We need a six-axis loading arm with a four-station gripper and a parts tray. A builder of twin-spindle lathes wants it inside his enclosure: one visit takes out two finished sleeves and puts in two blanks. Sleeves are 22 mm outside, 14 mm bore, 30 mm long. The chucks are 252 mm apart, and a blank must be pushed home as it's let go. He compares offers line by line, so our ratings have to be real. Count on 3,000 a year.

The ratings: 911 mm reach to the wrist centre, 7 kg at the flange with the gripper included, and load moments of 16.6 N m on axes 4 and 5 and 9.4 N m on axis 6. Main axes should do at least 270°/s and the wrist 480°/s, the waist ±150°, repeatability ±0.05 mm. It gets coolant and chips all day, so IP67, in shops from 5 to 40 °C. Arm, gripper and empty tray may weigh 32.9 kg together, and the shoulder may be 260 mm wide at most. The tray must hold 100 blanks or more in 560 × 470 mm. The ledge has four M10 threads on a 164 mm square and two 6 mm dowels, 164 mm apart and 62 mm ahead of centre. The tool flange is ISO 9409-1-31.5-4-M5, as he also fits his own tools. The machine gives us 5 bar air, and a separate cabinet feeds the motors at 200 V.

Works cost should stay under €8,000 without the cabinet. We assemble and test here and have our own lathes and mills. Outside we can get moulding, forgings, sheet metal, any kind of casting, gear cutting, grinding, heat treatment, coating, extrusions, wiring looms and circuit boards, plus the usual drive and pneumatics suppliers.

## Design

## What the sleeves and the 7 kg ask for

The worst static case is the arm stretched out level. A moment of 16.6 N m at the wrist means that the 69 N load hangs 0.24 m beyond it.

- Shoulder: 69 N × 0.861 m + 16.6 = 76 N m. The links add an estimated 70 N m, so 146 N m.
- Elbow: 69 N × 0.421 m + 16.6 = 46 N m. The links add an estimated 16 N m, so 62 N m.
- The waist axis is vertical and carries no weight, only acceleration.

Links of 440 and 420 mm, with a 35 mm rise at the elbow and a 50 mm shoulder offset, reach 50 + 440 + √(420² + 35²) = 911 mm.

One arcminute of play at the waist is 911 × 0.00029 = 0.26 mm at the wrist. That rules out ordinary planetary gears, so every joint gets a strain wave gear.

## Where the motors and cables go

| Choice | Taken | Weighed | Why it loses |
|---|---|---|---|
| Shoulder, elbow, bend | inner link in a fork, gear on one side, hollow trunnion on the other | link on one side only | one bearing takes all the tilt, and the gear's input shaft fills the cable's way |
| Shoulder motor | parallel to the axis, by belt | in line with the gear | 71 + 120 = 191 mm from the middle; 130 is allowed |
| Axis 6 motor | in the forearm, by belt and bevel gears | in the wrist head | the motor is 86 mm long, the head 55 mm wide and 82 mm across |
| Gripper air | loop outside the arm, rotary feed-through at axis 6 | hoses straight to the gripper | ±360° would wind them two turns |
| Large links | cored castings | milled from solid | the upper arm alone needs a block of about 35 kg |

In the shoulder the two bearings stand 79 mm apart, so the waist's 160 N m peak becomes a couple of 160 / 0.079 = 2.0 kN. Waist and roll use closed hollow gear units, because the cables run through their centres.

## Six drives against their loads

| Axis | Held load, N m | Drive rated / peak, N m | Gear rated, N m | Speed, °/s | Motor rpm (limit) |
|---|---|---|---|---|---|
| J1 waist | – | 70 / 160 | 118 | 370 | 5,860 (6,000) |
| J2 shoulder | 146 | 153 / 245 | 153 | 310 | 5,640 (6,000) |
| J3 elbow | 62 | 76 / 137 | 82 | 410 | 5,470 (6,000) |
| J4 roll | 16.6 | 20 / 34 | 21 | 550 | 6,880 (7,000) |
| J5 bend | 16.6 | 20 / 34 | 21 | 545 | 6,810 (7,000) |
| J6 flange | 9.4 | 11 / 23 | 11 | 1,000 | 6,940 (7,000) |

The shoulder is the tight one, at 95 % of its rating when held at full stretch. At the 370°/s that the waist's drive can do, its gear's input would turn at 4,930 rpm, just above the 4,800 that is usual for this size in grease, so the controller holds the waist to 360°/s. With the load at the flange, the stretched arm has an estimated 11 kg m² about the waist, so 160 N m brings it to full speed in about 0.43 s. With the load 0.24 m beyond the wrist it is about 13.4 kg m² and 0.53 s. At full speed, with the shoulder at its peak as well, the waist bearing sees an estimated 360 N m of tilt, against 580 allowed.

Turning J5 also turns J6's bevel pair; the controller subtracts that. With both at full speed the J6 motor would need 7,060 rpm, so J6 then runs about 1 % slower.

## Keeping coolant out, and bearings tight

Every joint has lip seals, and every cast cover sits on 1 mm nitrile sheet squeezed to 0.8. The waist and roll seals run on hardened rings; the forks' sleeves and trunnions have hard anodised lands.

The 78 mm support bearings are pressed into aluminium by 0.045 mm. At 60 °C the housing outgrows the ring by 78 × 11.5e-6 × 40 = 0.036 mm. That leaves 0.009 mm at nominal size, but a ring of normal class may be 0.013 mm under it, so it isn't shown that every ring stays tight. The press and the bore's tolerance must be reworked for the smallest ring.

## Two blanks in, two sleeves out

The stations lie 252 mm apart in pairs, to match the chucks. A tray pitch of 42 mm goes into that six times, so a pair picks two blanks at once. Twelve by ten pockets make 120 places in 504 × 420 mm.

Each valve works one pair of stations. Three jaws at 42 N hold an oily blank with 3 × 42 × 0.1 = 12.6 N. On the blank side a sprung star presses on the held blank with about 5.2 N, too little to push it out. When the jaws open, the star moves it up to 4 mm and still has 3.3 N left.

## Pieces and how they are made

The cost aim and 3,000 a year pay for dies on the large shapes. Flat metal pieces stay laser cut, without tools.

| Pieces | Material | Process | What it asks of the shape |
|---|---|---|---|
| Base, turret, upper arm, elbow housing, forearm | A356 | gravity die with sand core, heat treated, milled | draft, 4 mm walls (forearm 3.5), stock at seats |
| Wrist head | A356 | gravity die, milled | no core |
| Seven covers | A380 | pressure die cast, rim faced | open shells of 2 to 2.5 mm |
| Connector plate, bottom plate, hatch, J4 motor plate | 5052-H32 | laser | flat |
| J1 to J3 motor plates | 6061-T6 | laser | slots set the belt's tension |
| Wrist motor plates | 6061-T6 | milled | 3 mm feet |
| Reducer sleeves, input covers, trunnions | 7075-T6 | turned, drilled | round steps and drilled circles |
| Clamp hubs, shafts | C45 | turned; shafts ground | keyways in the shafts |
| Seal tracks | stainless 420 | turned, hardened, ground | plain rings |
| Tool flange | 42CrMo4 | turned, seal land hardened and ground | |
| Waist stop | S355 | milled | its foot sits in a cradle in the base |
| Stop buffers | TPU | injection moulded | 0.6° draft |
| Cable tubes | acetal | injection moulded | draft |
| Fingers | 7075-T6 | milled, hard anodised | one outline, 8 mm wide |
| Gripper plate | 6061-T6 | laser, then milled | |
| Gripper hub | 6061-T6 | turned | |
| Tray | phenolic laminate | routed | |

Sharing saves money too. Shoulder and elbow have the same trunnion, support bearing and trunnion seal. The three wrist axes have the same 150 W motor, and J5 and J6 the same motor plate.

Motors with brake and encoder, gears, belts, bearings, seals, valves, grippers and the feed-through are bought.

## The loom and the hose loop

One 72-contact connector at the rear of the base takes everything electrical. The loom rises through the waist gear, passes both trunnions and goes through the roll gear. A coil in the base, a loop at the elbow and another round the elbow's barrel take up the turning of waist, elbow and roll. At the shoulder the 490 mm between the clips simply twists, by 122° / 0.49 m = 250° a metre.

At J4 the twist is 190° / 0.56 m = 340° a metre, more than jacketed cable likes, so the wires lie loose in braid. The valves sit under the elbow cover, and four 6 mm hoses hang from there to the wrist.

## Building it, and getting back in

1. Fit bearings and seals in the castings.
2. Fit the waist gear, then its belt and motor from below.
3. Bolt on the turret through its roof hatch, and fit the shoulder motor.
4. Slide the upper arm between the ears; push in trunnion and sleeve, then gear, shaft and belt.
5. Build the elbow the same way, then the forearm and the wrist head.
6. Lay the loom at mid-travel, fit the J5 and J6 motors and belts, close the covers and test for leaks.
7. Build the gripper aside and bolt it to the flange.

Belts from J2 outward are reached through side covers, J4's through the elbow cover. Encoder cells are changed from outside. The waist belt and motor come out from below, so the arm must leave its ledge.

## Check against the brief

| Target | Verdict |
|---|---|
| Reach 911 mm | met |
| 7 kg with gripper | to be tested: the shoulder is at 95 % on estimated link weights |
| Moments 16.6 / 16.6 / 9.4 N m | met: rated 20 / 20 / 11 |
| Speeds 270 and 480°/s | met: slowest are 310 and 545 |
| Waist ±150° | met: ±170° |
| ±0.05 mm | to be tested |
| IP67 | to be tested |
| 5 to 40 °C | not shown: the support bearings' press can vanish at 60 °C and must be reworked; motor heat to be tested |
| 32.9 kg together | missed: an estimated 37.7 kg, of which the arm is 32.0 |
| Shoulder 260 mm | met: 234 |
| 100 blanks in 560 × 470 mm | met: 120 in 504 × 420 |
| Chucks 252 mm apart | met in pitch; the peg's room at the chuck is to be tested |
| Blank pushed home | to be tested: 3.3 N at the end |
| Ledge, flange, 200 V, 5 bar | met: M10 holes on a 164 mm square, 6 mm dowel holes 164 apart and 62 ahead; four M5 on 31.5 mm; 200 V motors; feed-through good for 10 bar |
| 3,000 a year | served by dies and moulds for the shaped pieces |
| €8,000 | not costed; served by castings, laser-cut plates and shared pieces, but quotes and our own hours must be added up before release |

Trade-offs, and what they leave open:

- The two-sided forks and full-size gears cost weight. Before release the tray must be thinned from 14 mm to 8, which saves 50.4 × 42 × 0.6 cm × 1.35 g/cm³ = 1.7 kg with pockets as deep as now. Its feet then need shorter studs, as the present ones are 8 mm long, and these are still to be worked out. Whether he can take the 36.0 kg that remain is a question for the buyer, as forks and gears carry the ratings.
- The J4 loom twists hard, and the waist coil bends to an estimated 16 mm radius at one end, where 20 is usual. The coil must be laid wider, to keep to 20 mm; both then need a life test.
- With the elbow folded right over, the 16 mm hose wrap has an estimated 18 mm passage. This fold must be tried with the hoses on, and the arm's gutter deepened if they are pinched.
- The stops of J2, J3 and J5 hold a stalled drive or a slow overrun. A full-speed crash crushes their buffers, which must then be changed. Whether dogs, pin and castings survive it is still to be worked out.
- J4 has no hard stop, so only the controller keeps its loom from being overwound. If that fails, the 200 V wires and the forearm's earth can tear together. This need is missed, and J4 must get a hard stop before release. Its ±190° is more than a full turn, so the range must come down to ±160°, which leaves 40° for the stop. Still to be worked out are the stop's shape, what a full-speed crash does to it, and whether the elbow's drive and brake hold its added weight in every pose. The model doesn't have these changes yet: it still shows the 14 mm tray, and J4 with ±190° and no hard stop.
- The wide gripper can reach the base or forearm in some end positions, so the controller is given its shape and stops the arm before they touch.
- A peg that enters the next sleeve's bore in the tray ahead of the fingers reaches 20 mm below their tips, 42 mm from one station's axis. The chuck must leave room for it, which is to be checked with the lathe builder.

design.py (build123d, millimetres) builds the pieces and their assembly, and ends with product, the parts list, where each made piece names the folder of its shop programs. Its other words: bodies: what moves as one, the first standing still; joins: how the copies of a body hold; joints: a tree, each at 0 in the pose drawn; couples: gears, screws, belts and cables; springs: their two ends; order: each copy with the way it comes from, and how far; show: about six seconds of the product at work; stands: false if it is held, hung or bolted down; mounted: what a wall, door or bench holds; yearly: how many are made in a year; spec: the ratings, loads, sizes and flows of such a product; drives: what moves each axis; tools: tool points with their payload; harnesses: wires and cables with their ends, holds and runs, cut to length; tolerances: datums, sizes and fits that matter, by piece. Part 1 of 5:

FILE: design.py
import math
from contextlib import contextmanager
from functools import cache

from build123d import *


class Sizes:
    """A set of named sizes."""

    def __init__(self, **sizes):
        self.__dict__.update(sizes)

    def but(self, **changes):
        return Sizes(**{**self.__dict__, **changes})


def facing(origin, out, across):
    """A place whose z looks out of the work and whose x lies across."""
    return Plane(origin, x_dir=across, z_dir=out).location


def side(y, x=0, z=0):
    """A place on a link's left (y > 0) or right side; its x points up."""
    return facing((x, y, z), (0, y, 0), (0, 0, 1))


def bolt_circle(at, d, count, start=0):
    return [at * Rot(0, 0, start + k * 360 / count) * Pos(d / 2, 0) for k in range(count)]


def corners(at, a, b):
    return [at * Pos(i * a / 2, j * b / 2) for i in (-1, 1) for j in (-1, 1)]


def screws(m, length, grip, at, kind="ISO4762", depth=None):
    """A screwed joint: at are the mouths of its tapped holes, grip is what lies under the heads."""
    depth = depth or round(length - grip + 1.6 * PITCH[m], 1)
    return Sizes(m=m, length=length, grip=grip, at=at, kind=kind, depth=depth, drilled=round(depth + 2 * PITCH[m], 1))


def dowels(d, length, sunk, at):
    """Pins that are pressed so deep into the holes at at; the next piece slips over what stands out."""
    return Sizes(d=d, length=length, sunk=sunk, at=at, hole=d - 2 * TIGHT, depth=sunk + 0.5)


def slipped(pins):
    """The H7 holes in the piece that slips over them."""
    return pins.but(at=[at * OVER for at in pins.at], hole=pins.d, depth=pins.length - pins.sunk + 0.5)


def seen_from(frame, joint):
    return joint.but(at=[frame * at for at in joint.at])


def seat(at, *steps, fine=()):
    """A stepped bore: (diameter, depth) from its mouth inward. fine: the steps that have room for a small lead-in only."""
    return Sizes(at=at, steps=steps, fine=fine)


def level(z):
    return Pos(0, 0, z)


# ---- Standards: ISO 261 pitches, ISO 273 clearance holes, DIN 6885 key widths by shaft
PITCH = {2.5: 0.45, 3: 0.5, 4: 0.7, 5: 0.8, 6: 1, 8: 1.25, 10: 1.5}
CLEARANCE = {2.5: 2.9, 3: 3.4, 4: 4.5, 5: 5.5, 6: 6.6, 8: 9, 10: 11}
CAP_HEAD = {2.5: 4.5, 3: 5.5, 4: 7, 5: 8.5, 6: 10, 8: 13, 10: 16}
HEX_KEY = {2.5: 2, 3: 2.5, 4: 3, 5: 4, 6: 5, 8: 6, 10: 8}
SPOT_FACE = {3: 10, 4: 13}
KEY = {6: 2, 8: 2, 10: 3, 11: 4, 12: 4, 14: 5}
CAP, BUTTON = "ISO4762", "ISO7380"
LEAD_IN, FINE_LEAD_IN, PLAY, TIGHT, STOCK = 0.5, 0.3, 0.03, 0.011, 1.5
GLAND = Sizes(cord=1, wider=1.5, length=1.5)  # for an O-ring round a spigot: squeezed by a quarter, filled to 70 %
SNUG, SLIDE = {5: 0.008, 6: 0.008, 8: 0.009, 10: 0.009, 12: 0.009}, 0.01  # ground seats: m5 under a bearing, by its bore; g6 under a keyed hub and in a gear's pilots
FRICTION_SHIM, END_SHIM = 0.2, 0.5  # end shims are picked from 0.2 to 0.8, to take up a fork's end play
CLAMP_GAP = 0.1  # a crossed roller's seats are so much shorter than its rings, so that the clamps bear on the rings
DIAMOND_PLAY = 0.04  # over a diamond pin's lands, which then take up 0.1 either way in its distance from the pilot
WARM_TIGHT = 0.045
SLEEVE_TIGHT, MILLED_PLAY = 0.03, 0.1  # J5's thin sleeve in its bearing; a pilot in a bore that is too wide for the boring head
UP, DOWN = (Align.CENTER, Align.CENTER, Align.MIN), (Align.CENTER, Align.CENTER, Align.MAX)
OVER = Rot(180, 0, 0)

# ---- Axes. In each link's own frame x is forward, y to the arm's left and z up, with the upper arm upright and the forearm level.
SHOULDER_X, SHOULDER_Z = 50, 330
UPPER_ARM, ELBOW_RISE, FOREARM, FLANGE = 440, 35, 420, 80
BASE_HEADING = 90
J1_POSE, J2_POSE, J3_POSE = -101, 13, -58
J5_POSE = J2_POSE - J3_POSE - 90
J6_POSE = -BASE_HEADING - J1_POSE
J1_RANGE, J2_RANGE, J3_RANGE = (-170, 170), (-100, 145), (-70, 213)
J4_RANGE, J5_RANGE, J6_RANGE = (-190, 190), (-125, 125), (-360, 360)

# ---- Skins. A row: place along the link, its two edges, half its width, and how full the section is at each edge (2 is an ellipse).
DRAFT, WALL, GASKET, GASKET_LIP, SEAM_GAP, END_GAP = 1.5, 4, 0.8, 1.05, 0.4, 1
GASKET_SHEET, RIM_STOCK = 1, 0.6  # soft sheet, squeezed by a fifth between a faced seam and a faced rim
TURRET_ROWS = [(171, -94, 94, 94, 2, 2), (190, -93, 95, 98, 2.1, 2.8), (206, -91, 94, 100, 2.4, 3.4), (228, -83, 90, 104, 3, 4.5), (252, -68, 92, 110, 4, 6),
               (270, -54, 109, 114, 5.5, 7.5), (290, -42, 124, 117, 7.5, 9), (310, -36, 132, 117, 9, 9), (330, -34, 134, 117, 9, 9)]
ARM_ROWS = [(0, -76, 76, 62, 14, 14), (22, -76, 73, 62, 14, 14), (44, -77, 62, 62, 12, 12), (62, -78, 45, 61, 9, 7), (84, -80, 34, 59, 7, 3.6),
            (120, -84, 30, 57, 6, 2.8), (160, -85, 29, 61, 5, 2.6), (200, -82, 30, 74, 4.5, 2.6), (230, -79, 33, 81, 4.5, 2.9), (300, -78, 44, 88, 5.5, 4.5),
            (350, -80, 52, 91, 7, 6), (400, -74, 66, 94, 8, 8), (440, -69, 69, 94, 8, 8)]
ELBOW_ROWS = [(-52, -16, 24, 24, 3, 3), (-47, -26, 48, 35, 4, 3.5), (-36, -38, 74, 41, 5, 3.8), (-15, -48, 96, 42.5, 5, 4.2), (15, -52, 106, 42.5, 5, 4.5),
              (60, -45, 107, 42.5, 4, 4.5), (100, -32, 105, 43, 3, 4.2), (135, -19, 103, 45, 2.3, 3), (157, -12, 89, 46, 2, 2.2), (174, -11, 81, 46, 2, 2), (225, -11, 81, 46, 2, 2)]
FOREARM_ROWS = [(174, -46, 46, 46, 2, 2), (192, -46, 46, 46, 2, 2), (225, -45, 45, 54.5, 2.8, 2.8), (255, -45, 45, 57, 3.8, 3.8), (300, -46, 46, 57, 5, 5),
                (350, -46, 45, 57, 5.5, 5.5), (420, -45, 45, 56, 5.5, 5.5)]
ALONG_X = Plane((0, 0, 0), x_dir=(1, 0, 0), z_dir=(0, -1, 0))
ALONG_Z = Plane((0, 0, 0), x_dir=(0, 0, 1), z_dir=(0, 1, 0))

# ---- Servo motors, built short for this arm: frame, corner circle, lengths of stator, brake and encoder, pilot, bolt circle, shaft and its key, and whether its end is tapped
FLAT_400 = Sizes(name="Flat 400 W motor", watts=400, frame=80, corner=102, lengths=(46, 22, 18), pilot=70, pcd=90, m=5, shaft=14, reach=18, key=12, tapped=False, amps=2.6, rpm=6000, grams=(900, 330, 330, 90))
LONG_600 = Sizes(name="600 W motor", watts=600, frame=60, corner=78, lengths=(74, 26, 20), pilot=50, pcd=70, m=4, shaft=14, reach=22.5, key=14, tapped=True, amps=4.2, rpm=6000, grams=(1100, 420, 300, 80))
LONG_400 = LONG_600.but(name="400 W motor", watts=400, lengths=(60, 26, 20), reach=18, key=12, amps=2.6, grams=(820, 320, 300, 80))
SHORT_150 = Sizes(name="150 W motor", watts=150, frame=42, corner=54, lengths=(52, 18, 16), pilot=30, pcd=46, m=3, shaft=8, reach=13, key=8, tapped=False, amps=1.5, rpm=7000, grams=(360, 110, 130, 40))
END_WASHER = (18, 2, 4.3)  # screwed to the shaft's end over each pulley that holds the arm's weight
MOTOR_PLUGS = {1: ("Micro-Fit 2x3", (10.2, 7.2, 6)), -1: ("DF11 2x3", (8.3, 5.3, 4.5))}  # power and encoder, with the room in their sockets

# ---- Strain wave gears: closed hollow units, and cup component sets. Those of J2 to J5 are of the high-torque grade, rated 1.3 times the standard one,
# with output screws a size up in frames 25 and 32. coupling: the length of the Oldham coupling in a wave generator's hub.
# J6 has a short cup, which runs in oil to 10000 rpm; its circular spline is made to order as a ring of the wrist's neck
HOLLOW_32 = Sizes(size=32, ratio=80, rated=118, peak=304, flange=(142, 8), pcd=131, m=5, body=118, depth=27.5, rise=21, bore=36, shaft=45, output=100, output_pcd=76, input=50, stub=6, input_pcd=43, grams=(2000, 850, 350))
HOLLOW_17 = Sizes(size=17, ratio=50, rated=21, peak=44, flange=(84, 7), pcd=74, m=3, body=64, depth=28.5, rise=20, bore=19, shaft=24, output=54, output_pcd=40, input=32, stub=7, input_pcd=25.5, grams=(680, 200, 120))
OUTPUT_PILOT, LINK_FLOOR = 2.5, 6
CUP_32 = Sizes(size=32, ratio=80, rated=153, peak=395, d=110, w=14, pcd=100, m=5, angles=range(15, 360, 30), teeth_d=81.3, cup=23.8, boss=(52, 6), proud=1, bore=26, boss_pcd=40, boss_n=8, boss_m=6, shaft=14, coupling=5, lip=0.5, grams=(470, 125, 295))
CUP_25 = Sizes(size=25, ratio=80, rated=82, peak=178, d=85, w=10, pcd=75, m=4, angles=range(15, 360, 30), teeth_d=63.5, cup=21.8, boss=(40, 5), proud=1, bore=20, boss_pcd=30, boss_n=8, boss_m=5, shaft=11, coupling=5, lip=0.5, grams=(215, 72, 133))
CUP_17 = Sizes(size=17, ratio=50, rated=21, peak=44, d=60, w=6.5, pcd=54, m=3, angles=range(15, 360, 30), teeth_d=43.2, cup=21.4, boss=(27.2, 3), proud=1, bore=11, boss_pcd=19, boss_n=6, boss_m=3, shaft=8, coupling=5, lip=0, grams=(75, 30, 45))
SHORT_17 = CUP_17.but(rated=11, peak=23, d=56, w=5, pcd=51, angles=(17, 51, 129, 163, 197, 231, 309, 343), cup=7, boss_pcd=17.5, shaft=6, coupling=0, lip=0.5, grams=(41, 22, 42))
SPLINE_SPIGOT, THRUST_WASHER = (45, 2.5), (10, 0.5, 6.1)  # on both faces of J6's circular spline; between J5's wave generator and its bearing

# ---- Timing belts, HTD 5M and 3M: pitch line above the pulley, back, groove (width, depth), tooth (half tip, half root, height)
HTD_5 = Sizes(pitch=5, rise=0.57, back=1.2, groove=(3.2, 2.2), tooth=(0.8, 1.4, 1.8), flange=1)
HTD_3 = Sizes(pitch=3, rise=0.38, back=0.8, groove=(2.2, 1.3), tooth=(0.5, 0.9, 1), flange=0.5)


def belt_drive(axis, form, teeth, span, width, middle, motor, plate_z, plate_t, outline, slots, fixing, twist=0, sockets=0, feet=0):
    """A motor on a slotted plate, span behind a reducer's input. axis: the input's frame, with z along the motor's shaft. teeth: motor pulley, input pulley. feet: how far the plate stands off its seat."""
    shaft = axis * Pos(-span, 0, plate_z)
    plate = shaft * Rot(0, 0, twist)
    return Sizes(axis=axis, form=form, teeth=teeth, span=span, width=width, face=width + form.flange * 2, middle=middle, motor=motor, shaft=shaft, plate=plate, plate_t=plate_t,
                 outline=outline, slots=slots, twist=twist, case=plate * Rot(0, 0, sockets), feet=feet, fixing=screws(*fixing, plate_t + feet, [plate * Pos(*p, -feet) for p in slots]),
                 motor_screws=screws(motor.m, 10 if motor.m > 3 else 8, plate_t, bolt_circle(plate, motor.pcd, 4, 45), BUTTON))


def end_screw(z, gap=0):
    """The screw in a shaft's end, whose washer lies at z, so far off that end."""
    return screws(4, 10, END_WASHER[1] + gap, [level(z - gap)], BUTTON)


def hollow_joint(name, gear, at, seal, track, flange_screw, output_screw, pulley_web, pulley_flange, tube):
    """A closed unit seated at at; the next link stands on its output. track: bore of the hardened ring that the seal runs on, its press, and the room inside the collar that carries it."""
    top, end = level(gear.rise), level(-gear.depth - gear.stub) * OVER
    return Sizes(name=name, gear=gear, at=at, seal=seal, track=track, land=seal[2] + END_GAP + 0.5, pulley_web=pulley_web, pulley_flange=pulley_flange, tube=tube,
                 flange_screws=screws(gear.m, flange_screw, gear.flange[1], bolt_circle(Pos(), gear.pcd, 12, 15)),
                 flange_pin=dowels(gear.m, 12, 6, [Pos(gear.pcd / 2, 0)]),
                 output_screws=screws(gear.m, output_screw, LINK_FLOOR, bolt_circle(top, gear.output_pcd, 12, 15)),
                 output_pin=dowels(gear.m, 12, 6, [top * Pos(-gear.output_pcd / 2, 0)]),
                 pulley_screws=screws(3, pulley_web + 4, pulley_web, bolt_circle(end, gear.input_pcd, 6)),
                 tube_screws=screws(tube.m, 6, tube.flange[1], bolt_circle(top * level(LINK_FLOOR), tube.pcd, 2, 90), depth=LINK_FLOOR + 1))


def fork_joint(name, gear, at, spline_z, flange, flange_screws, rim, spline_screw, disc, hub_screw, **sizes):
    """A cup set between a fork's cheek and the link inside it. at: on the axis in the link's middle, z toward the drive side; all heights count from there."""
    floor, stack, (m, length, pcd, count, start, depth) = spline_z - gear.cup - FRICTION_SHIM, FRICTION_SHIM + gear.boss[1] + disc, flange_screws
    cheek, between = level(sizes["seat"]), start + 180 / count
    return Sizes(name=name, gear=gear, at=at, spline_z=spline_z, floor=floor, top=spline_z + gear.w, hub_top=floor + stack, flange=flange, rim=rim, **sizes,
                 flange_screws=screws(m, length, flange[1], bolt_circle(cheek, pcd, count, start), depth=depth),
                 flange_pin=dowels(m, 2 * flange[1], flange[1], bolt_circle(cheek, pcd, 1, between)),
                 jacking=screws(m, 0, 0, bolt_circle(cheek * level(flange[1]), pcd, 2, between + 90), depth=flange[1] + 2),
                 spline_screws=screws(gear.m, spline_screw, gear.w + rim, [Rot(0, 0, a) * Pos(gear.pcd / 2, 0, spline_z) for a in gear.angles], sizes["spline_head"]),
                 grease_port=screws(3, 3, 0, [Pos(gear.teeth_d / 2 - 2, 0, spline_z + gear.w + rim)]),
                 hub_screws=screws(gear.boss_m, hub_screw, stack, bolt_circle(level(floor), gear.boss_pcd, gear.boss_n)))


def outer_clamp(j, d, t, m, length, pcd, count, kind=CAP):
    """The ring that bolts a crossed roller's outer ring down in the inner link."""
    z = j.rollers_z + j.rollers[2]
    return Sizes(d=d, bore=j.rollers[1] - 5, z=z, t=t, screws=screws(m, length, t + CLAMP_GAP, bolt_circle(level(z - CLAMP_GAP), pcd, count), kind))


def inner_clamp(j, t, length):
    """The ring behind the inner ring; screws through the sleeve draw it up."""
    return Sizes(d=j.rollers[0] + 4.5, bore=j.cavity, z=j.rollers_z - t, t=t, screws=screws(3, length, length - t, bolt_circle(level(j.rollers_z), j.gear.pcd + 2, 6)))


def end_stop(j, sign, d, proud, radius, angle, swing, buffer):
    """A dog or pin through the cheek, at that angle, that runs in a groove in the inner link's side and meets a buffer, so long, one degree past each end of the swing."""
    past, cheek = 1 + math.degrees(buffer / radius), FOREARM_SEAM if j is J5 else j.seat
    return Sizes(at=side(sign * j.face), d=d, proud=proud, length=cheek - j.face + proud, radius=radius, width=d + 1, depth=proud + 0.5, buffer=buffer,
                 ends=(angle + min(swing) - past, angle + max(swing) + past), place=Rot(0, 0, angle) * Pos(radius, 0) * Rot(0, 0, 90))


def cup_seat(j, sign):
    """The inner link's bores for seal, clamp rings, crossed rollers, cup and hub."""
    clamp, shoulder = j.face - j.outer_clamp.z + CLAMP_GAP, j.face - j.rollers_z
    bearing = [(j.rollers[1], shoulder), (j.outer_clamp.bore, shoulder + 1)]
    if j.inner_clamp:
        rings = [j.seal[1:], (j.outer_clamp.d + 0.4, clamp), *bearing, (j.inner_clamp.d + 1, j.face - j.inner_clamp.z + 0.7)]
    else:
        rings = [(j.outer_clamp.d + PLAY, clamp), *bearing]
    return seat(side(sign * j.face), *rings, (j.cavity, j.face - j.floor), (j.gear.bore, j.face - j.floor + HUB_PILOT + 0.5))


# ---- Joints. Bearings and seals: bore, outside, width. The seals are slim ones, moulded to order
HUB_PILOT, SLOT_TRAVEL, PILOT_ROOM, TUBE_RELIEF = 2, 3, 0.3, 0.7
LEFT, RIGHT = facing((0, 0, 0), (0, 1, 0), (0, 0, 1)), facing((0, 0, 0), (0, -1, 0), (0, 0, 1))
TURRET_Z, FOREARM_X = 160, 185
J1 = hollow_joint("J1", HOLLOW_32, level(TURRET_Z - HOLLOW_32.rise), (150, 165, 6), (146, 0.08, 141), 16, 12, 8, 1.3, Sizes(d=34, bore=30, length=84, flange=(52, 2), pcd=44, m=3, tongue=0))
J4 = hollow_joint("J4", HOLLOW_17, facing((FOREARM_X - HOLLOW_17.rise, 0, ELBOW_RISE), (1, 0, 0), (0, 0, -1)), (72, 86, 5), (69, 0.06, 65), 12, 10, 4, 1.3,
                  Sizes(d=17, bore=14.2, length=70, flange=(32, 2), pcd=25, m=2.5, tongue=14))
# face: half the inner link's width; slot: half the gap between the cast cheeks
J2 = fork_joint("J2", CUP_32, Pos(SHOULDER_X, 0, SHOULDER_Z) * LEFT * Rot(0, 0, 7), 47, (140, 6), (5, 16, 130, 12, 0, 13), 4, 25, 4, 20, face=53, slot=55, seat=66, pilot=120,
                seal=(120, 140, 6), rollers=(110, 126, 8), rollers_z=34, cavity=86, inner=(10, 22, 6), outer=(12, 28, 8), pulley_hub=8, cover=10, skirt=0, spline_head=CAP)
J3 = fork_joint("J3", CUP_25, level(UPPER_ARM) * LEFT * Rot(0, 0, 6.5), 41, (112, 5), (4, 12, 104, 8, 0, None), 4, 20, 3, 16, face=43, slot=45, seat=56, pilot=95,
                seal=(95, 117, 6), rollers=(90, 106, 8), rollers_z=23.5, cavity=67, inner=(8, 16, 5), outer=(10, 26, 8), pulley_hub=7, cover=10, skirt=0, spline_head=CAP)
J5 = fork_joint("J5", CUP_17, facing((FOREARM, 0, 0), (0, -1, 0), (1, 0, 0)), 34.5, (72.5, 3), (2.5, 8, 67.5, 8, 22.5, 6.5), 2.5, 12, 2.5, 10, face=27.5, slot=29, seat=34, pilot=63,
                seal=(55, 63, 4), rollers=(50, 66, 8), rollers_z=14.5, cavity=45, inner=(5, 10, 4), outer=(6, 15, 5), pulley_hub=0, cover=5.8, skirt=1.2, spline_head=BUTTON)
J6 = Sizes(name="J6", gear=SHORT_17, at=facing((0, 0, 0), (1, 0, 0), (0, 0, 1)), spline_z=42, rollers=(25, 41, 8), rollers_z=58.5, seal=(28, 35, 4))
FOREARM_SEAM = 38
J2.outer_clamp, J2.inner_clamp = outer_clamp(J2, 138.6, 3, 3, 8, 133, 12, BUTTON), inner_clamp(J2, 3, 12)
J3.outer_clamp, J3.inner_clamp = outer_clamp(J3, 115.8, 2.5, 2.5, 8, 111, 12), inner_clamp(J3, 3, 16)
J5.outer_clamp, J5.inner_clamp = outer_clamp(J5, 76 - PLAY, 2.4, 2.5, 6, 71, 8), None  # it carries the seal; the inner ring is pressed on the sleeve, which grips harder as it warms
# A drive's peak puts 20 MPa at most on its urethane buffer, and 30 with the weight of arm and payload; a crash crushes the buffer, which is changed
J2.stop = end_stop(J2, -1, 22, 10, 57, 0, J2_RANGE, 33)
J3.stop = end_stop(J3, -1, 14, 10, 52.5, 45, [-end for end in J3_RANGE], 19)
J5.stop = end_stop(J5, 1, 10, 5.5, 31.5, -90, J5_RANGE, 10)
BUFFER_DRAFT = 0.6
for stop in (J2.stop, J3.stop):  # the dog's bolted flange takes its tilt, so the cheek's bore bears shear only
    stop.flange, stop.screws = (stop.d + 22, stop.d + 2, 6), screws(4, 12, 5, bolt_circle(Pos(), stop.d + 12, 2))
J5.stop.pin = dowels(J5.stop.d, J5.stop.length, J5.stop.length, [J5.stop.place]).but(depth=FOREARM_SEAM - J5.slot + 0.5)  # the wrist's shim and bearing cap keep it in
WRIST_PLATE, WRIST_SLOTS = [(-22, -32), (22, -32), (22, 32), (-22, 32)], [(x, y) for x in (-10, 10) for y in (-27.5, 27.5)]
WRIST_FEET, J5_BELT, J6_BELT = 3, 49.8, 49.2  # the feet bring the J5 motor's encoder clear of the J6 belt, which lies deeper, as its cover falls over the motor
J5.key, J6.key = (6, J5_BELT), (7, J6_BELT - 0.4)  # length and place of the keys under the wrist's input pulleys
PULLEY_RECESS = (24, 1)  # in J5's input pulley, over the input cover's bearing boss
J1_PLATE, GUARD_HOLE = [(-42, -54), (40, -54), (40, -38), (88, -38), (108, -18)], 53  # it runs on under the ring pulley, and keeps the harness off pulley and belt
J1.drive = belt_drive(Pos(), HTD_5, (32, 38), 69.8, 9, 104.5, FLAT_400, 92, 4, J1_PLATE + [(x, -y) for x, y in J1_PLATE[::-1]], [(x, y) for x in (-20, 20) for y in (-47, 47)], (4, 12), sockets=-90)
J2.drive = belt_drive(J2.at, HTD_5, (22, 30), 124.8, 12, 80.5, LONG_600, J2.seat, 4, [(-23, -48), (31, -48), (41, 47), (26, 47), (8, 30), (-30, 30), (-30, -27)], [(-15, -40), (22, -40), (33, 39)], (4, 10), -22, -90)
J3.drive = belt_drive(J3.at, HTD_5, (20, 20), 200, 9, 67.5, LONG_400, J3.seat, 4, [(-30, -44), (-5, -44), (50, -34), (50, 34), (-30, 30)], [(-14, -37.5), (42, -27), (42, 27)], (4, 10), sockets=90)
J4.drive = belt_drive(J4.at, HTD_3, (28, 42), 41.5, 6, -34.5, SHORT_150, -45, 4, [(-21, -21), (-8, -31), (21, -31), (21, 31), (-8, 31), (-21, 21)],
                      [(x, y) for x in (-3, 9) for y in (-26, 26)], (3, 10), sockets=-90)
J5.drive = belt_drive(J5.at, HTD_3, (24, 36), 114, 6, J5_BELT, SHORT_150, FOREARM_SEAM + WRIST_FEET, 3.5, WRIST_PLATE, WRIST_SLOTS, (3, 12), sockets=90, feet=WRIST_FEET)
J6.drive = belt_drive(facing((FOREARM, 0, 0), (0, 1, 0), (1, 0, 0)), HTD_3, (24, 30), 169.5, 6, J6_BELT, SHORT_150, FOREARM_SEAM + WRIST_FEET, 3.5, WRIST_PLATE, WRIST_SLOTS, (3, 12), sockets=-90, feet=WRIST_FEET)
J2.drive.fixing.kind = BUTTON  # low heads, as the belt runs over one of them
for drive in (J1.drive, J4.drive):  # these plates are screwed on from the motor's side
    drive.fixing.at = [at * level(drive.plate_t) * OVER for at in drive.fixing.at]
for j in (J2, J3):  # the end screw clamps pulley and spacer against the outer bearing
    j.end_screw = end_screw(j.drive.middle + j.drive.face / 2 + j.pulley_hub, 0.3)
    j.spacer = (j.outer[0] + 4, j.drive.middle - j.drive.face / 2 - j.top - j.outer[2], j.outer[0] + 0.1)
J4_LUGS = Sizes(at=J4.drive.plate * level(J4.drive.plate_t), xs=(-8, 18), ys=(22, 30), t=10)  # their faced pads lead the motor's heat into the housing

# ---- Zero marks: a hole on each side of a joint, in line at its zero, for the two pins of the mastering gauge. J6's are the oil plug and the flange's dowel hole
MARK = Sizes(d=3, depth=4)


def mark(axis, angle, radius, along):
    """The hole is drilled from half its depth outside the skin."""
    return axis * Rot(0, 0, angle) * facing((radius + MARK.depth / 2, 0, along), (1, 0, 0), (0, 0, 1))


BASE_MARKS = [mark(Pos(), 0, 95, 155)]
TURRET_MARKS = [mark(Pos(), 0, 110, 164), mark(Pos(SHOULDER_X, 0, SHOULDER_Z) * LEFT, 100, 82.5, 60)]
ARM_MARKS = [mark(LEFT, 100, 75, 42), mark(level(UPPER_ARM) * LEFT, -80, 68, 50)]
ELBOW_MARKS = [mark(LEFT, -80, 63, 34), mark(J4.at, 45, 45.5, -5)]
FOREARM_MARKS = [mark(level(-ELBOW_RISE) * J4.at, 45, 45.5, 23), mark(Pos(FOREARM, 0) * LEFT, 170, 43.5, 33.5)]
HEAD_MARKS = [mark(LEFT, 170, 40.5, 19)]

# ---- Cable trunnions of J2 and J3, from the cheek's outer face
TRUNNION = Sizes(flange=(88, 5), pcd=80, bore=52, bell=3, seal=(65, 80, 6), bearing=(60, 78, 10), sunk=17, cheek=J2.seat - J2.face)
TRUNNION_SCREWS = screws(4, 12, TRUNNION.flange[1], bolt_circle(Pos(), TRUNNION.pcd, 6, 30))
TRUNNION_JACKING = screws(4, 0, 0, bolt_circle(level(TRUNNION.flange[1]), TRUNNION.pcd, 2), depth=TRUNNION.flange[1] + 1.5)
SUPPORT_STEPS = (TRUNNION.seal[1:], (TRUNNION.bearing[1] - WARM_TIGHT, TRUNNION.sunk), (TRUNNION.bearing[1] - 5, TRUNNION.sunk + WALL + 1))

# ---- Cable clips: the tapped hole, with x along the bundle, which lies beside it on +y
CLIP_WIDTH, CLIP_BAND, CLIP_REACH = 10, 1.2, 6
BASE_CLIP = Sizes(d=14, at=facing((-14, -48, 36), (0, 0, -1), (1, 0, 0)))
TURRET_CLIP = Sizes(d=14, at=side(-J2.seat, 4, 252))
ARM_CLIP = Sizes(d=13, at=side(-J3.seat, -40, 292))
ELBOW_CLIP = Sizes(d=12, at=facing((52, -22, 21), (0, 0, 1), (1, 0, 0)))
for clip in (BASE_CLIP, TURRET_CLIP, ARM_CLIP, ELBOW_CLIP):
    clip.screw, clip.eye = screws(4, 8, 2 * CLIP_BAND, [clip.at]), clip.at * Pos(0, CLIP_REACH + clip.d / 2, CLIP_BAND + clip.d / 2)

# ---- Earth screws, one on a bare machined face of each link that carries 200 V; the wire leaves along x
BASE_EARTH = Sizes(at=facing((-130, -48, 122), (-1, 0, 0), (0, 0, -1)))
TURRET_EARTH = Sizes(at=side(-J2.seat, 52, 262) * Rot(0, 0, 80))
ARM_EARTH = Sizes(at=side(-J3.seat, 4, 298) * Rot(0, 0, 60))
ELBOW_EARTH = Sizes(at=facing((103, -24, 27), (0, 0, 1), (-1, 0, 0)))
FOREARM_EARTH = Sizes(at=side(FOREARM_SEAM, 348, -26) * Rot(0, 0, -90))
for earth in (BASE_EARTH, TURRET_EARTH, ARM_EARTH, ELBOW_EARTH, FOREARM_EARTH):
    earth.screw = screws(4, 6 if earth is FOREARM_EARTH else 8, 1, [earth.at])

# ---- Base
FOOT, FOOT_T, FOOT_R, FOOT_PITCH, FOOT_SPOT = 190, 15, 14, 164, 18
DRUM_R, BASE_TOP, BASE_DRAFT = 97.5, TURRET_Z - END_GAP, 1
BOX_BACK, BOX_HALF, BOX_TOP, BOX_R = -156, 72, 155, 25
BOX_WAIST = Sizes(z=72, half=67, r=30, blend=8)  # ahead of the connector plate's frame, the box steps in above a rounded shoulder
TROUGH = Sizes(floor=6, land=4)  # in the foot, between the drum's wall and the bottom plate's recess
LEDGE_Z, WELL_D, RAIL = 127, 152, Sizes(x=-72, length=62, gap=42, t=12)
BOTTOM = Sizes(at=facing((-29, 0, 6), (0, 0, -1), (1, 0, 0)), opening=(180, 110, 14), plate=(204, 134, 24), t=2.5)
BOTTOM.screws = screws(4, 8, BOTTOM.t + GASKET, [BOTTOM.at * at for at in (*GridLocations(35, 122, 5, 2), *GridLocations(192, 32, 2, 3))], BUTTON)
PANEL = Sizes(at=facing((BOX_BACK, 0, 79), (-1, 0, 0), (0, -1, 0)), opening=(114, 122, 8), plate=(138, 150, 24), t=4, rim=11)
PANEL.screws = screws(4, 10, PANEL.t + GASKET, corners(PANEL.at, 126, 90) + corners(PANEL.at, 70, 137), BUTTON)
PANEL_FACE, PANEL_BACK = level(GASKET + PANEL.t), level(GASKET) * Rot(0, 180, 0)
SOCKET = Sizes(at=PANEL_FACE * Pos(35, -5), flange=(43, 113, 4), body=(43, 93.5), high=28, hood=50, cutout=(35, 86), earths=76, glands=38, gland=(30, 28))  # Han 16B, with a 72-pole DD insert
SOCKET.screws = screws(4, 8, SOCKET.flange[2], corners(SOCKET.at, 32, 103))
BATTERY = Sizes(at=PANEL_FACE * Pos(-24, 28), flange=68, body=57, corner=14.5, out=8, deep=46, lid=4, cell=(26, 50))  # four IEC R14 cells
BATTERY.screws = screws(3, 16, BATTERY.out + BATTERY.lid, corners(BATTERY.at, 57, 57))
AIR_INLET, UNION_D, UNION_NUT = PANEL_FACE * Pos(-44, -46), 12, (16, 2.5)
BOARD = Sizes(at=PANEL_BACK * Pos(9, -32), size=(42, 46, 1.6), holes=(34, 38), stand=6)
BOARD_PINS = ["+5V"] * 6 + ["GND"] * 6 + ["VBAT"] * 6 + ["5V_IN", "GND"]
BONDED_SEAL, EARTH_NUT = (7, 1, 4.1), (7, 3.2)  # under the head of the earth stud, which is screwed through the plate from outside; ISO 4032 M4
EARTH_STUD = screws(4, 12, BONDED_SEAL[1], [PANEL_FACE * Pos(35, 56)])
EARTH_STUD.inside = EARTH_STUD.at[0] * level(-PANEL.t) * Rot(0, 180, 0)
# The turret's lug meets the pads on the stop's finger just past each end of J1's range. The finger bears the drive's 1.5 kN with ease; in a crash it bends at 15 to 21 kN,
# takes up the 226 J of the stretched, loaded arm at full speed within 45 degrees, and is changed. Its foot lies in a cradle of the base, so the screws only hold it down.
STOP = Sizes(at=Pos(-133, 0, BASE_TOP), foot=(18, 52), high=18, finger=24, root=13, nose=(11, 8), pad=(15, 8, 5), corners=(4, 3.5, 2))
STOP.screws = screws(8, 30, STOP.high, [Pos(0, y) for y in (-15, 15)])
STOP.buffers = [side(y * STOP.nose[1] / 2, STOP.foot[0] / 2 + STOP.finger - STOP.corners[2] - STOP.pad[1] / 2, STOP.high / 2) for y in (-1, 1)]
CRADLE = Sizes(wall=7, depth=10, gate=28, corner=3.5, boss=(16, 21.5))
FOOT_BOLTS = screws(10, 30, FOOT_T - 1, corners(Pos(), FOOT_PITCH, FOOT_PITCH))
FOOT_PINS = slipped(dowels(6, 16, 8, [Pos(62, y * FOOT_PITCH / 2) for y in (-1, 1)]))  # 6 H7, for the dowels of the machine's ledge
J1_SEAT = seat(level(BASE_TOP), J1.seal[1:], (WELL_D, J1.gear.rise - END_GAP), (J1.gear.body, BASE_TOP - LEDGE_Z + 1))

# ---- Turret
RING_R, RING_TOP, LUG = 98, 174, Sizes(reach=110, half=8, top=184)
FLOOR_PAD = Sizes(d=166, flat=104, high=8, dish=54, sinks=9.5)  # makes the floor 14 thick where the arm's tilting moment enters the J1 screws
ROOF_SLOPE, ROOF_T = 15, 5.5
ROOF = level(235) * Rot(0, -ROOF_SLOPE, 0) * Rot(0, 0, 90)
ROOF_EDGE, BROW = 52, [(66, 241), (78, 226), (92, 200), (99, 187)]
HATCH = Sizes(at=ROOF, opening=(86, 92, 42), plate=(106, 104, 34), t=2)
HATCH.screws = screws(3, 8, HATCH.t + GASKET, corners(ROOF, 48, 88) + corners(ROOF, 92, 40), BUTTON, depth=7)
TURRET_WINDOW = [(-46, 193), (40, 193), (40, 232), (6, 229), (-46, 215)]
EAR_POCKETS = Sizes(radius=59, width=22, ends=((48, 145), (215, 312)))  # in the ear that only steadies the arm
J2_PIVOT = side(-J2.seat, SHOULDER_X, SHOULDER_Z)
TURRET_SEATS = [seat(J2.at * level(J2.seat), (J2.pilot, TRUNNION.cheek)), seat(J2_PIVOT, (TRUNNION.seal[0], TRUNNION.cheek))]
J2.stop.seat = seat(J2_PIVOT * J2.stop.place, (J2.stop.d, TRUNNION.cheek))

# ---- Upper arm
ARM_FLAT_END, CROTCH = 138, Sizes(z=288, slope=10, r=14)
HOSE_GUTTER = Sizes(at=Pos(-75, 7.5 - J3.slot, 1) * Rot(0, 80, 0), r=9.5, length=170)  # in the crotch's back corner, where the hose loop lies when J3 folds right over
ARM_WINDOW = [(-66, 200), (9, 200), (25, 270), (-66, 270)]
CHEEK_POCKETS, POCKET_DEPTH = ([(-62, 314), (16, 314), (-62, 372)], [(28, 316), (36, 378), (-55, 378)]), 6
J3_PIVOT = side(-J3.seat, 0, UPPER_ARM)
ARM_SEATS = [cup_seat(J2, 1), seat(side(-J2.face), *SUPPORT_STEPS), seat(J3.at * level(J3.seat), (J3.pilot, TRUNNION.cheek)), seat(J3_PIVOT, (TRUNNION.seal[0], TRUNNION.cheek))]
J3.stop.seat = seat(J3_PIVOT * J3.stop.place, (J3.stop.d, TRUNNION.cheek))

# ---- Elbow housing
ELBOW_R, ELBOW_END = 64, FOREARM_X - END_GAP
ELBOW_SPLIT = level(63) * Rot(0, -11, 0)
CROWN_T = 3  # the cover's wall at the flats for the air outlet and the tool socket
# The valves hang inside the cover by their outlet's neck; the vent's boss keeps them from turning
VALVE = Sizes(at=Pos(21, 8, 102 - GASKET), top=(24, 37, 14), body=(46, 40, 18), body_at=(-14, -2), neck=(16, 12), nut=(20, 2.5), vent=Pos(0, -17, 5.5), vent_d=8,
              inlet=facing((-2, -16, -32), (0, 0, -1), (1, 0, 0)), socket=facing((-2, -6, -32), (0, 0, -1), (1, 0, 0)))
VALVE.face = VALVE.at * level(GASKET + CROWN_T)
COUPLING = Sizes(at=VALVE.at * level(VALVE.neck[1]) * Rot(0, 0, -50), nut=(21, 5), d=19, axis=9.5, rise=25, reach=15, pitch=6.2)
COUPLING.mouth = level(COUPLING.axis) * Rot(0, -COUPLING.rise, 0) * facing((COUPLING.reach, 0, 0), (1, 0, 0), (0, 1, 0))
TOOL_SOCKET = Sizes(at=Pos(89, 0, 106.5), d=10, pitch=0.75, deep=7, flange=(14, 2.5), nut=(13, 2))
TOOL_SOCKET.leads = facing((0, -TOOL_SOCKET.d / 2, 1 - TOOL_SOCKET.deep), (0, -1, 0), (1, 0, 0))
ELBOW_PADS = [ELBOW_CLIP.screw, ELBOW_EARTH.screw]
ELBOW_SEATS = [cup_seat(J3, 1), seat(side(-J3.face), *SUPPORT_STEPS),
               seat(J4.at * level(HOLLOW_17.rise - END_GAP), J4.seal[1:], (HOLLOW_17.flange[0] + 1, HOLLOW_17.rise - END_GAP), (HOLLOW_17.body, HOLLOW_17.rise + 9))]

# ---- Forearm and wrist
SLOT_START, FOREARM_WALL = 333, 3.5
J4_OUTPUT = level(-ELBOW_RISE) * J4.at
J5_PIVOT = side(FOREARM_SEAM, FOREARM)
DRIVER_PORT = Sizes(d=47, t=4, at=facing((SLOT_START, 0, 0), (1, 0, 0), (0, 0, 1)))  # in the fork's crotch, in line with the screws on J4's output, and shut by a cap
HEAD_R, NECK_D, NECK_END = 40.5, J6.gear.d, J6.spline_z
NOSE = Sizes(d=45.5, collar=55.5, cone=59, end=71.5, shoulder=37)  # the collar is as long as the gear inside it
SHAFT_CLIP = (8.3, 0.7, 5.7, 1.5)  # DIN 471 6: outside, thickness, inside, gap
WRIST_BEARING, SHIM = (25, 37, 7), 1  # the shims behind the bevel gears are picked for 0.05 of backlash
# The bevel pair shares the oil of J6's gear. Heights count from the cones' apex. At the peak, with a load factor of 2: 760 MPa on the flank, 120 at the root
BEVEL_MODULE, BACKLASH = 1, 0.05
PINION = Sizes(teeth=20, mate=30, d=21.4, toe=11, back=21, hub=14, bore=6, screw=18.5)
WHEEL = Sizes(teeth=PINION.mate, mate=PINION.teeth, d=31, toe=6.8, back=17, hub=16, bore=8, screw=14)
for gear in (PINION, WHEEL):
    gear.shim, gear.key = (gear.bore + 4, SHIM, gear.bore), (gear.bore, 8, gear.back - 4)
CROSS_AT = facing((0, 0, 0), (0, 1, 0), (1, 0, 0))
WRIST_TRUNNION = Sizes(spigot=33, foot=21, flange=(46, 3.5), shoulder=33, end=43)
WRIST_TRUNNION.screws = screws(2.5, 8, WRIST_TRUNNION.flange[1], bolt_circle(level(WRIST_TRUNNION.foot), 40, 4, 45))
# The seal between the cross shaft's bearings holds the oil. The input shaft is located by its second bearing; the first floats
CROSS_SHAFT = Sizes(gear=WHEEL, sizes=((8, 19, 6), (8, 19, 6)), bearings=(WHEEL.back + SHIM, 36), collar=10, end=J6_BELT + J6.drive.face / 2, seal=(10, 19, 5))
J6_SHAFT = Sizes(gear=PINION, sizes=((10, 22, 6), (12, 24, 6)), bearings=(PINION.back + SHIM, 32), collar=13.5, end=49)
CROSS_SHAFT.keys, J6_SHAFT.keys = [WHEEL.key, (WHEEL.bore, *J6.key)], [PINION.key, (J6.gear.shaft, J6.gear.w, J6.spline_z + J6.gear.w / 2)]
J6_GROOVE = (SHAFT_CLIP[2], J6.spline_z + J6.gear.w, SHAFT_CLIP[1] + 0.1)  # diameter, start, width
RETAINER = Sizes(d=37, bore=J6_SHAFT.sizes[1][1] - 3, z=J6_SHAFT.bearings[1] + J6_SHAFT.sizes[1][2], t=1.5)
RETAINER.screws = screws(3, 6, RETAINER.t, bolt_circle(level(RETAINER.z), 30.5, 2), BUTTON)
SPACER = (14, J6.spline_z - RETAINER.z, J6.gear.shaft)  # behind J6's wave generator
WRIST_CAP = Sizes(d=62, pilot=47, t=4, seal=(30, 37, 4))
WRIST_CAP.screws = screws(3, 10, WRIST_CAP.t, bolt_circle(level(FOREARM_SEAM), 55, 4, 45), BUTTON)
J6.spline_screws = screws(2.5, 20, NOSE.collar - NECK_END, [Rot(0, 0, a) * Pos(J6.gear.pcd / 2, 0, NECK_END) for a in J6.gear.angles])
J6.spline_pin = dowels(2.5, 8, 3.5, [Pos(-J6.gear.pcd / 2, 0, NECK_END)])
J6.floor = J6.spline_z + J6.gear.w + J6.gear.cup + FRICTION_SHIM
J6.hub_screws = screws(J6.gear.boss_m, 10, J6.gear.boss[1] + FRICTION_SHIM, bolt_circle(level(J6.floor) * OVER, J6.gear.boss_pcd, J6.gear.boss_n))
J6.oil_port = screws(3, 3, 0, [facing((NECK_D / 2, 0, 52), (1, 0, 0), (0, 0, 1))], depth=7)
FINE_PITCH, SPANNER_HOLE = 0.5, (1.6, 2)  # of the two ring nuts that clamp J6's crossed roller
NOSE_NUT = Sizes(thread=42, threaded=2.6, neck=J6.rollers[1] - GLAND.wider, z=J6.rollers_z + J6.rollers[2], holes=bolt_circle(level(NOSE.end), 38.2, 4))
FLANGE_NUT = Sizes(thread=24, d=31, z=J6.rollers_z - 4)
FLANGE_NUT.holes = bolt_circle(level(FLANGE_NUT.z) * OVER, 27.5, 4)
FOREARM_SEATS = [seat(J5.at * level(FOREARM_SEAM), (J5.flange[0] + 0.5, FOREARM_SEAM - J5.seat), (J5.pilot, FOREARM_SEAM - J5.face)),
                 seat(J6.drive.axis * level(FOREARM_SEAM), (WRIST_CAP.pilot, FOREARM_SEAM - J5.face))]
TRUNNION_SUNK = J5.face - WRIST_TRUNNION.foot
HEAD_SEATS = [cup_seat(J5, -1),
              seat(side(J5.face), (WRIST_TRUNNION.flange[0], TRUNNION_SUNK), (WRIST_TRUNNION.spigot + GLAND.wider, TRUNNION_SUNK + GLAND.length),
                   (WRIST_TRUNNION.spigot + MILLED_PLAY, J5.face - 1), fine=[1]),
              seat(J6.at * level(NECK_END), (SPLINE_SPIGOT[0] + GLAND.wider, GLAND.length), (SPLINE_SPIGOT[0] + SLIDE, SPLINE_SPIGOT[1] + 0.2), (RETAINER.d + 0.4, NECK_END - RETAINER.z),
                   (J6_SHAFT.sizes[1][1] - TIGHT, NECK_END - J6_SHAFT.bearings[1]), (J6_SHAFT.sizes[0][1], NECK_END - PINION.toe + 0.4), fine=[0, 4])]
TOOL_FLANGE = Sizes(d=40, t=8, pcd=31.5, recess=(20, 6))  # ISO 9409-1-31.5-4-M5

# ---- Gripper, from the flange face with z up
PLATE_T, POCKET_PITCH = 10, 42
STATIONS = [Pos(i * POCKET_PITCH, j * 3 * POCKET_PITCH, -PLATE_T) * Rot(0, 0, 90 + 90 * i) for i in (-1, 1) for j in (-1, 1)]
GRIPPER = Sizes(d=42, high=32, ports=(-7, -19), jaw=(12, 33, 8), guide=7, stroke=3, angles=(90, 210, 330))
GRIPPER.screws = screws(4, 12, 5.5, bolt_circle(Pos(), 28, 3, 60))
FINGER = Sizes(top=-GRIPPER.high - 2, foot=7, tip=(13, 18.5), length=28, tail=2, corner=0.8, root=1.6)
FINGER.screws = screws(3, 12, FINGER.foot, [Pos(x, 0, FINGER.top) * Rot(180, 0, 0) for x in (23, 29.5)])
# The front pair's sprung stars push a blank home in the chuck as the jaws open. Each slides on three posts between the jaws.
PUSHER = Sizes(stations=(2, 3), posts=bolt_circle(Pos(), 51, 3, 30), post=(4, 30), head=(7, 3), stud=(3, 4), bush=(6, 12), collar=(9, 1), guide=(10, 4), star=(8, 3), stop=10, travel=7, corner=4)
PUSHER.spring = Sizes(wire=0.4, d=5.5, coils=12, free=25)  # light, so that the jaws hold an oily blank against the star
PUSHER.under = -GRIPPER.high - PUSHER.guide[1]
PUSHER.seat = PUSHER.under - PUSHER.collar[1]
PUSHER.rest = PUSHER.seat + PUSHER.bush[1] - PUSHER.post[1]
PUSHER.screws = screws(3, 8, PUSHER.guide[1], [at * OVER for at in bolt_circle(level(-GRIPPER.high), 28, 3, 30)])
PUSHER.studs = screws(*PUSHER.stud, 0, PUSHER.posts)
PUSHER.bushes = dowels(*PUSHER.bush, PUSHER.guide[1], [level(PUSHER.under) * at * OVER for at in PUSHER.posts]).but(hole=PUSHER.bush[0])
PEG = Sizes(at=Pos(-POCKET_PITCH, -2 * POCKET_PITCH, -PLATE_T), spacer=(10, 22, 4.3), d=12, shoulder=29, pilot=10, length=60, tip=1.5)  # it enters the next sleeve's bore, ahead of the fingers
PEG.screw = screws(4, 35, PEG.spacer[1] + GRIPPER.screws.grip, [level(-PEG.spacer[1])])
# A rotary feed-through takes the air across J6, so that the hose loop ends on the wrist and is never wound up. It is sunk through the plate, in the hub
SWIVEL = Sizes(d=64, rotor=44, collar=(47, 2), high=24, proud=1, passage=2.5, grooves=(-5.5, -10, -14.5, -19), ports_r=27.5, angles=[13 * (k - 1.5) - 90 for k in range(4)], outlets=(-16.5, -5.5, 5.5, 16.5), rings=(3, 6))
SWIVEL.inlets = [Rot(0, 0, angle) * Pos(SWIVEL.ports_r, 0, SWIVEL.proud) for angle in SWIVEL.angles]
SWIVEL.stay = dowels(5, 40, 11, [Pos(-27, 0, SWIVEL.proud)])  # it stands in a notch in the nose's collar and keeps the stator from turning
STAY_NOTCH = Sizes(at=Pos(-27, 0, NOSE.cone), d=5.2, depth=9.5)
HUB = Sizes(d=70, bore=66, flange=(90, 3), pilot=4, recess=1.5, floor=5)
HUB.bottom = -SWIVEL.high - HUB.floor
HUB.screws = screws(4, 10, HUB.flange[1], bolt_circle(level(-PLATE_T) * OVER, 80, 6, 30), depth=PLATE_T + 1.5)
HUB.seat = seat(level(-PLATE_T) * OVER, (HUB.d, PLATE_T + 0.5))
HUB.pin = dowels(5, 12, HUB.floor, [Pos(0, TOOL_FLANGE.pcd / 2, -SWIVEL.high)])
HUB.ports = screws(5, 0, 0, [Pos(x, 0, HUB.bottom) * OVER for x in SWIVEL.outlets], depth=HUB.floor + 1.7)
TOOL_SCREWS = screws(5, 35, -HUB.bottom, bolt_circle(Rot(180, 0, 0), TOOL_FLANGE.pcd, 4, 45), depth=7.3)
TOOL_PIN = dowels(5, 12, 7, [Pos(TOOL_FLANGE.pcd / 2, 0)])
TOOL_FLANGE.screws, TOOL_FLANGE.pin = (seen_from(level(FLANGE) * OVER, holes) for holes in (TOOL_SCREWS, slipped(TOOL_PIN)))
PLATE_WAIST, SPIGOT = (76, 120), Sizes(sunk=5, high=10.8, bore=10)
PLATE_WINDOW = [(27, 50), (33, 98), (16, 107), (16, 138)]  # half of one
SPIGOT_SEAT = seat(Pos(), (TOOL_FLANGE.recess[0], SPIGOT.sunk))
# The manifold lies on the stator and fans its four inlets out to where the fittings clear the forearm. Its passages are drilled from the rim, and plugged.
MANIFOLD = Sizes(radii=(23.5, 82), t=9, axis=4, side=5.5, ports_r=71, ears=(-130, -50), ears_r=27.5, corner=3.5)
MANIFOLD.screws = screws(3, 16, MANIFOLD.t, [Rot(0, 0, angle) * Pos(MANIFOLD.ears_r, 0, SWIVEL.proud) for angle in MANIFOLD.ears])
MANIFOLD.ports = screws(5, 0, 0, [Rot(0, 0, angle) * Pos(MANIFOLD.ports_r, 0, SWIVEL.proud + MANIFOLD.t) for angle in SWIVEL.angles], depth=4.5).but(drilled=6)
MANIFOLD.plugs = screws(5, 5, 0, [Rot(0, 0, angle) * facing((MANIFOLD.radii[1], 0, SWIVEL.proud + MANIFOLD.axis), (1, 0, 0), (0, 0, 1)) for angle in SWIVEL.angles])
MANIFOLD.plugs.drilled = MANIFOLD.radii[1] - SWIVEL.ports_r + 1
FITTING = Sizes(d=10.5, hexagon=8, thread=4, axis=12, reach=16, hose=4)
LOOP_FITTING = FITTING.but(d=12.5, hexagon=10, thread=3, hose=6)

# ---- Tray of sleeves
TRAY = Sizes(at=Pos(563, -48, 20), columns=12, rows=10, t=14, corner=6, pocket=(23, 5), empty=4, taken=4)
SLEEVE = (22, 14, 30)
LOADED, GRIP_DEPTH, CLOSING = 3, 8, FINGER.tip[0] - SLEEVE[0] / 2  # the station that holds a sleeve, and how
JAW_POSE = (0, 0, GRIPPER.stroke, CLOSING)  # each valve works two stations: the first pair is open, the second shut
HELD_Z = FINGER.top - FINGER.length + GRIP_DEPTH
PUSHED = HELD_Z + PUSHER.star[1] - PUSHER.rest
POCKETS = [((i - (TRAY.columns - 1) / 2) * POCKET_PITCH, (j - (TRAY.rows - 1) / 2) * POCKET_PITCH) for i in range(TRAY.columns) for j in range(TRAY.rows)]
TRAY_FEET = screws(4, 8, 0, [Pos(i * POCKET_PITCH, j * POCKET_PITCH) * Rot(180, 0, 0) for i in (-5, 0, 5) for j in (-4, 4)])


def cover_sizes(at, start, wall, m, length, seat_t, notches, sunk=()):
    """A cover on the seam at, whose x runs along the link. start: where it ends against a step. notches: x, y and the way to the rim, in degrees."""
    return Sizes(at=at, start=start, wall=wall, screws=screws(m, length, seat_t, [at * Pos(x, y) * Rot(0, 0, way) for x, y, way in notches]),
                 sunk=screws(m, 30, 23, [at * Pos(x, y) * Rot(0, 0, way) for x, y, way in sunk]))

def mirrored(notches):
    return [(x, -y, -way) for x, y, way in notches]


# ---- Covers
TURRET_NOTCHES = [(339, 127, 83), (397, 89, 30), (397, 11, -30), (339, -27, -83), (264, -50, -55), (206, -66, -70), (268, 98, 130)]
ARM_NOTCHES = [(298, 32, 100), (298, -69, -90), (194, 3, 115), (194, -65, -110), (502.5, 0, 0)]
ARM_UPPER = [(447, 62, 85), (394, 57, 100), (350, 44, 105), (447, -62, -85), (394, -68, -85), (350, -72, -90)]
ELBOW_NOTCHES = [(-37, 28, 150), (55, 37, 90), (141, 26, 55)]
FOREARM_NOTCHES = [(286, 38, 90), (380, 38, 90)]
FOREARM_NOTCHES += mirrored(FOREARM_NOTCHES) + [(FOREARM + 39.6, 0, 0)]  # the last at the tip
TURRET_CABLE_COVER = cover_sizes(side(-J2.seat), 184, 2.5, 4, 12, 5, mirrored(TURRET_NOTCHES + [(204, 74, 105)]))
TURRET_BELT_COVER = cover_sizes(side(J2.seat), TURRET_Z + 5, 2.5, 4, 12, 5, TURRET_NOTCHES + [(222, 77, 90), (173, -30, 180)])  # it ends above the floor, which stays whole over the waist seal
ARM_CABLE_COVER = cover_sizes(side(-J3.seat), 186, 2.5, 4, 12, 5, mirrored(ARM_NOTCHES), mirrored([(x, y - math.copysign(7, y), way) for x, y, way in ARM_UPPER]))
ARM_BELT_COVER = cover_sizes(side(J3.seat), 186, 2.5, 4, 12, 5, ARM_NOTCHES + ARM_UPPER)
ELBOW_COVER = cover_sizes(ELBOW_SPLIT, None, 2.5, 3, 8, 3.5, ELBOW_NOTCHES + mirrored(ELBOW_NOTCHES))
J5_BELT_COVER = cover_sizes(side(-FOREARM_SEAM) * Rot(0, 0, -90), 276, 2, 3, 8, 3.5, FOREARM_NOTCHES)
J6_BELT_COVER = cover_sizes(side(FOREARM_SEAM) * Rot(0, 0, 90), 214, 2, 3, 8, 3.5, FOREARM_NOTCHES + [(220, 0, 180)])


# ---- Sculpted skins


def quarter(x, middle, reach, half, power):
    """A quarter of a section, from the parting plane to the crown of the side; it leaves the parting with draft."""
    lean = min(math.tan(math.radians(DRAFT)) * abs(half / reach), 0.2)
    points = []
    for k in range(11):
        c, s = math.cos(k * math.pi / 20), math.sin(k * math.pi / 20)
        size = (c ** power + s ** power) ** (-1 / power)
        points.append(Vector(x, middle + reach * size * c * (1 - lean * size * s), half * size * s))
    ways = [Vector(0, -lean * reach, half) * (math.pi / 20), Vector(0, -reach * (1 - lean), 0) * (math.pi / 20)]
    return Edge.make_spline(points, ways, parameters=list(range(11)), scale=False)


def quarters(x, low, high, half, n_low, n_high):
    middle = (low + high) / 2
    return [quarter(x, middle, edge - middle, side * half, n) for edge, n, side in ((high, n_high, -1), (high, n_high, 1), (low, n_low, 1), (low, n_low, -1))]


def even(rows, barrels, count=24):
    """Rows at even steps, on curves through the given ones that never overshoot them and run level into a barrel."""
    steps = [math.hypot(b[0] - a[0], max(abs(v - u) for u, v in zip(a[1:4], b[1:4]))) for a, b in zip(rows, rows[1:])]
    rates = [[(v - u) / h for u, v in zip(a, b)] for a, b, h in zip(rows, rows[1:], steps)]
    slopes = [rates[0], *([2 * p * q / (p + q) if p * q > 0 else 0 for p, q in zip(a, b)] for a, b in zip(rates, rates[1:])), rates[-1]]
    for end in barrels:
        slopes[end] = [1, 0, 0, 0, 0, 0]
    out = []
    for i in range(count):
        s, k = i * sum(steps) / (count - 1), 0
        while k < len(steps) - 1 and s > steps[k]:
            s, k = s - steps[k], k + 1
        t, h = s / steps[k], steps[k]
        out.append([(1 + 2 * t) * (1 - t) ** 2 * a + t * (1 - t) ** 2 * h * p + t * t * (3 - 2 * t) * b + t * t * (t - 1) * h * q for a, b, p, q in zip(rows[k], rows[k + 1], slopes[k], slopes[k + 1])])
    return out


def skin(rows, along, wall=0, barrels=()):
    """The loft through the rows, or the room one wall inside it. barrels: the ends (0, -1) that close as a half turn about the joint's axis."""
    rows = even(rows, barrels)
    near = [(rows[max(k - 1, 0)], rows[min(k + 1, len(rows) - 1)]) for k in range(len(rows))]
    rows = [(r[0], *(r[i] + way * wall * min(math.hypot(1, (b[i] - a[i]) / (b[0] - a[0])), 2.5) for i, way in ((1, 1), (2, -1), (3, -1))), *r[4:]) for r, (a, b) in zip(rows, near)]
    body = Solid.make_loft([Wire(quarters(*r)) for r in rows])
    for end in barrels:
        x, low, high, half = rows[end][:4]
        axis = Edge.make_line((x, (low + high) / 2, half), (x, (low + high) / 2, -half))
        body = body.fuse(Solid.revolve(Face(Wire([*quarters(*rows[end])[:2], axis])), 180, Axis(axis @ 0.5, (0, 0, -1 if end else 1))), glue=True, tol=1e-4)
    return body.transform_shape(along.reverse_transform)


@cache
def turret_skin(wall=0):
    return skin(TURRET_ROWS, ALONG_Z, wall, (-1,))


@cache
def arm_skin(wall=0):
    return skin(ARM_ROWS, ALONG_Z, wall, (0, -1))


@cache
def elbow_skin(wall=0):
    return skin(ELBOW_ROWS, ALONG_X, wall)


@cache
def forearm_skin(wall=0):
    return skin(FOREARM_ROWS, ALONG_X, wall, (-1,))


# ---- Features that many pieces share; those that cut are called inside a BuildPart


def outline(plane, points, radius=0):
    with BuildSketch(plane) as sketch:
        with BuildLine():
            Polyline(*points, close=True)
        make_face()
        if radius:
            fillet(sketch.vertices(), radius)
    return sketch.sketch


def panel(at, width, height, radius):
    with BuildSketch(Plane(at)) as sketch:
        RectangleRounded(width, height, radius)
    return sketch.sketch


def steps(start, *rows, inside=False, edge=LEAD_IN):
    """One side of a turned profile as (radius, z), from rows of (diameter, z where it ends); every corner that stands out has its lead-in."""
    way, points, z = -1 if inside else 1, [], start
    for k, (d, end) in enumerate(rows):
        before, after = (min(edge, way * (d - rows[i][0]) / 4) if 0 <= i < len(rows) else edge for i in (k - 1, k + 1))
        points += [(d / 2 - way * before, z), (d / 2, z + before)] if d and before > 0 else [(d / 2, z)]
        points += [(d / 2, end - after), (d / 2 - way * after, end)] if d and after > 0 else [(d / 2, end)]
        z = end
    return points
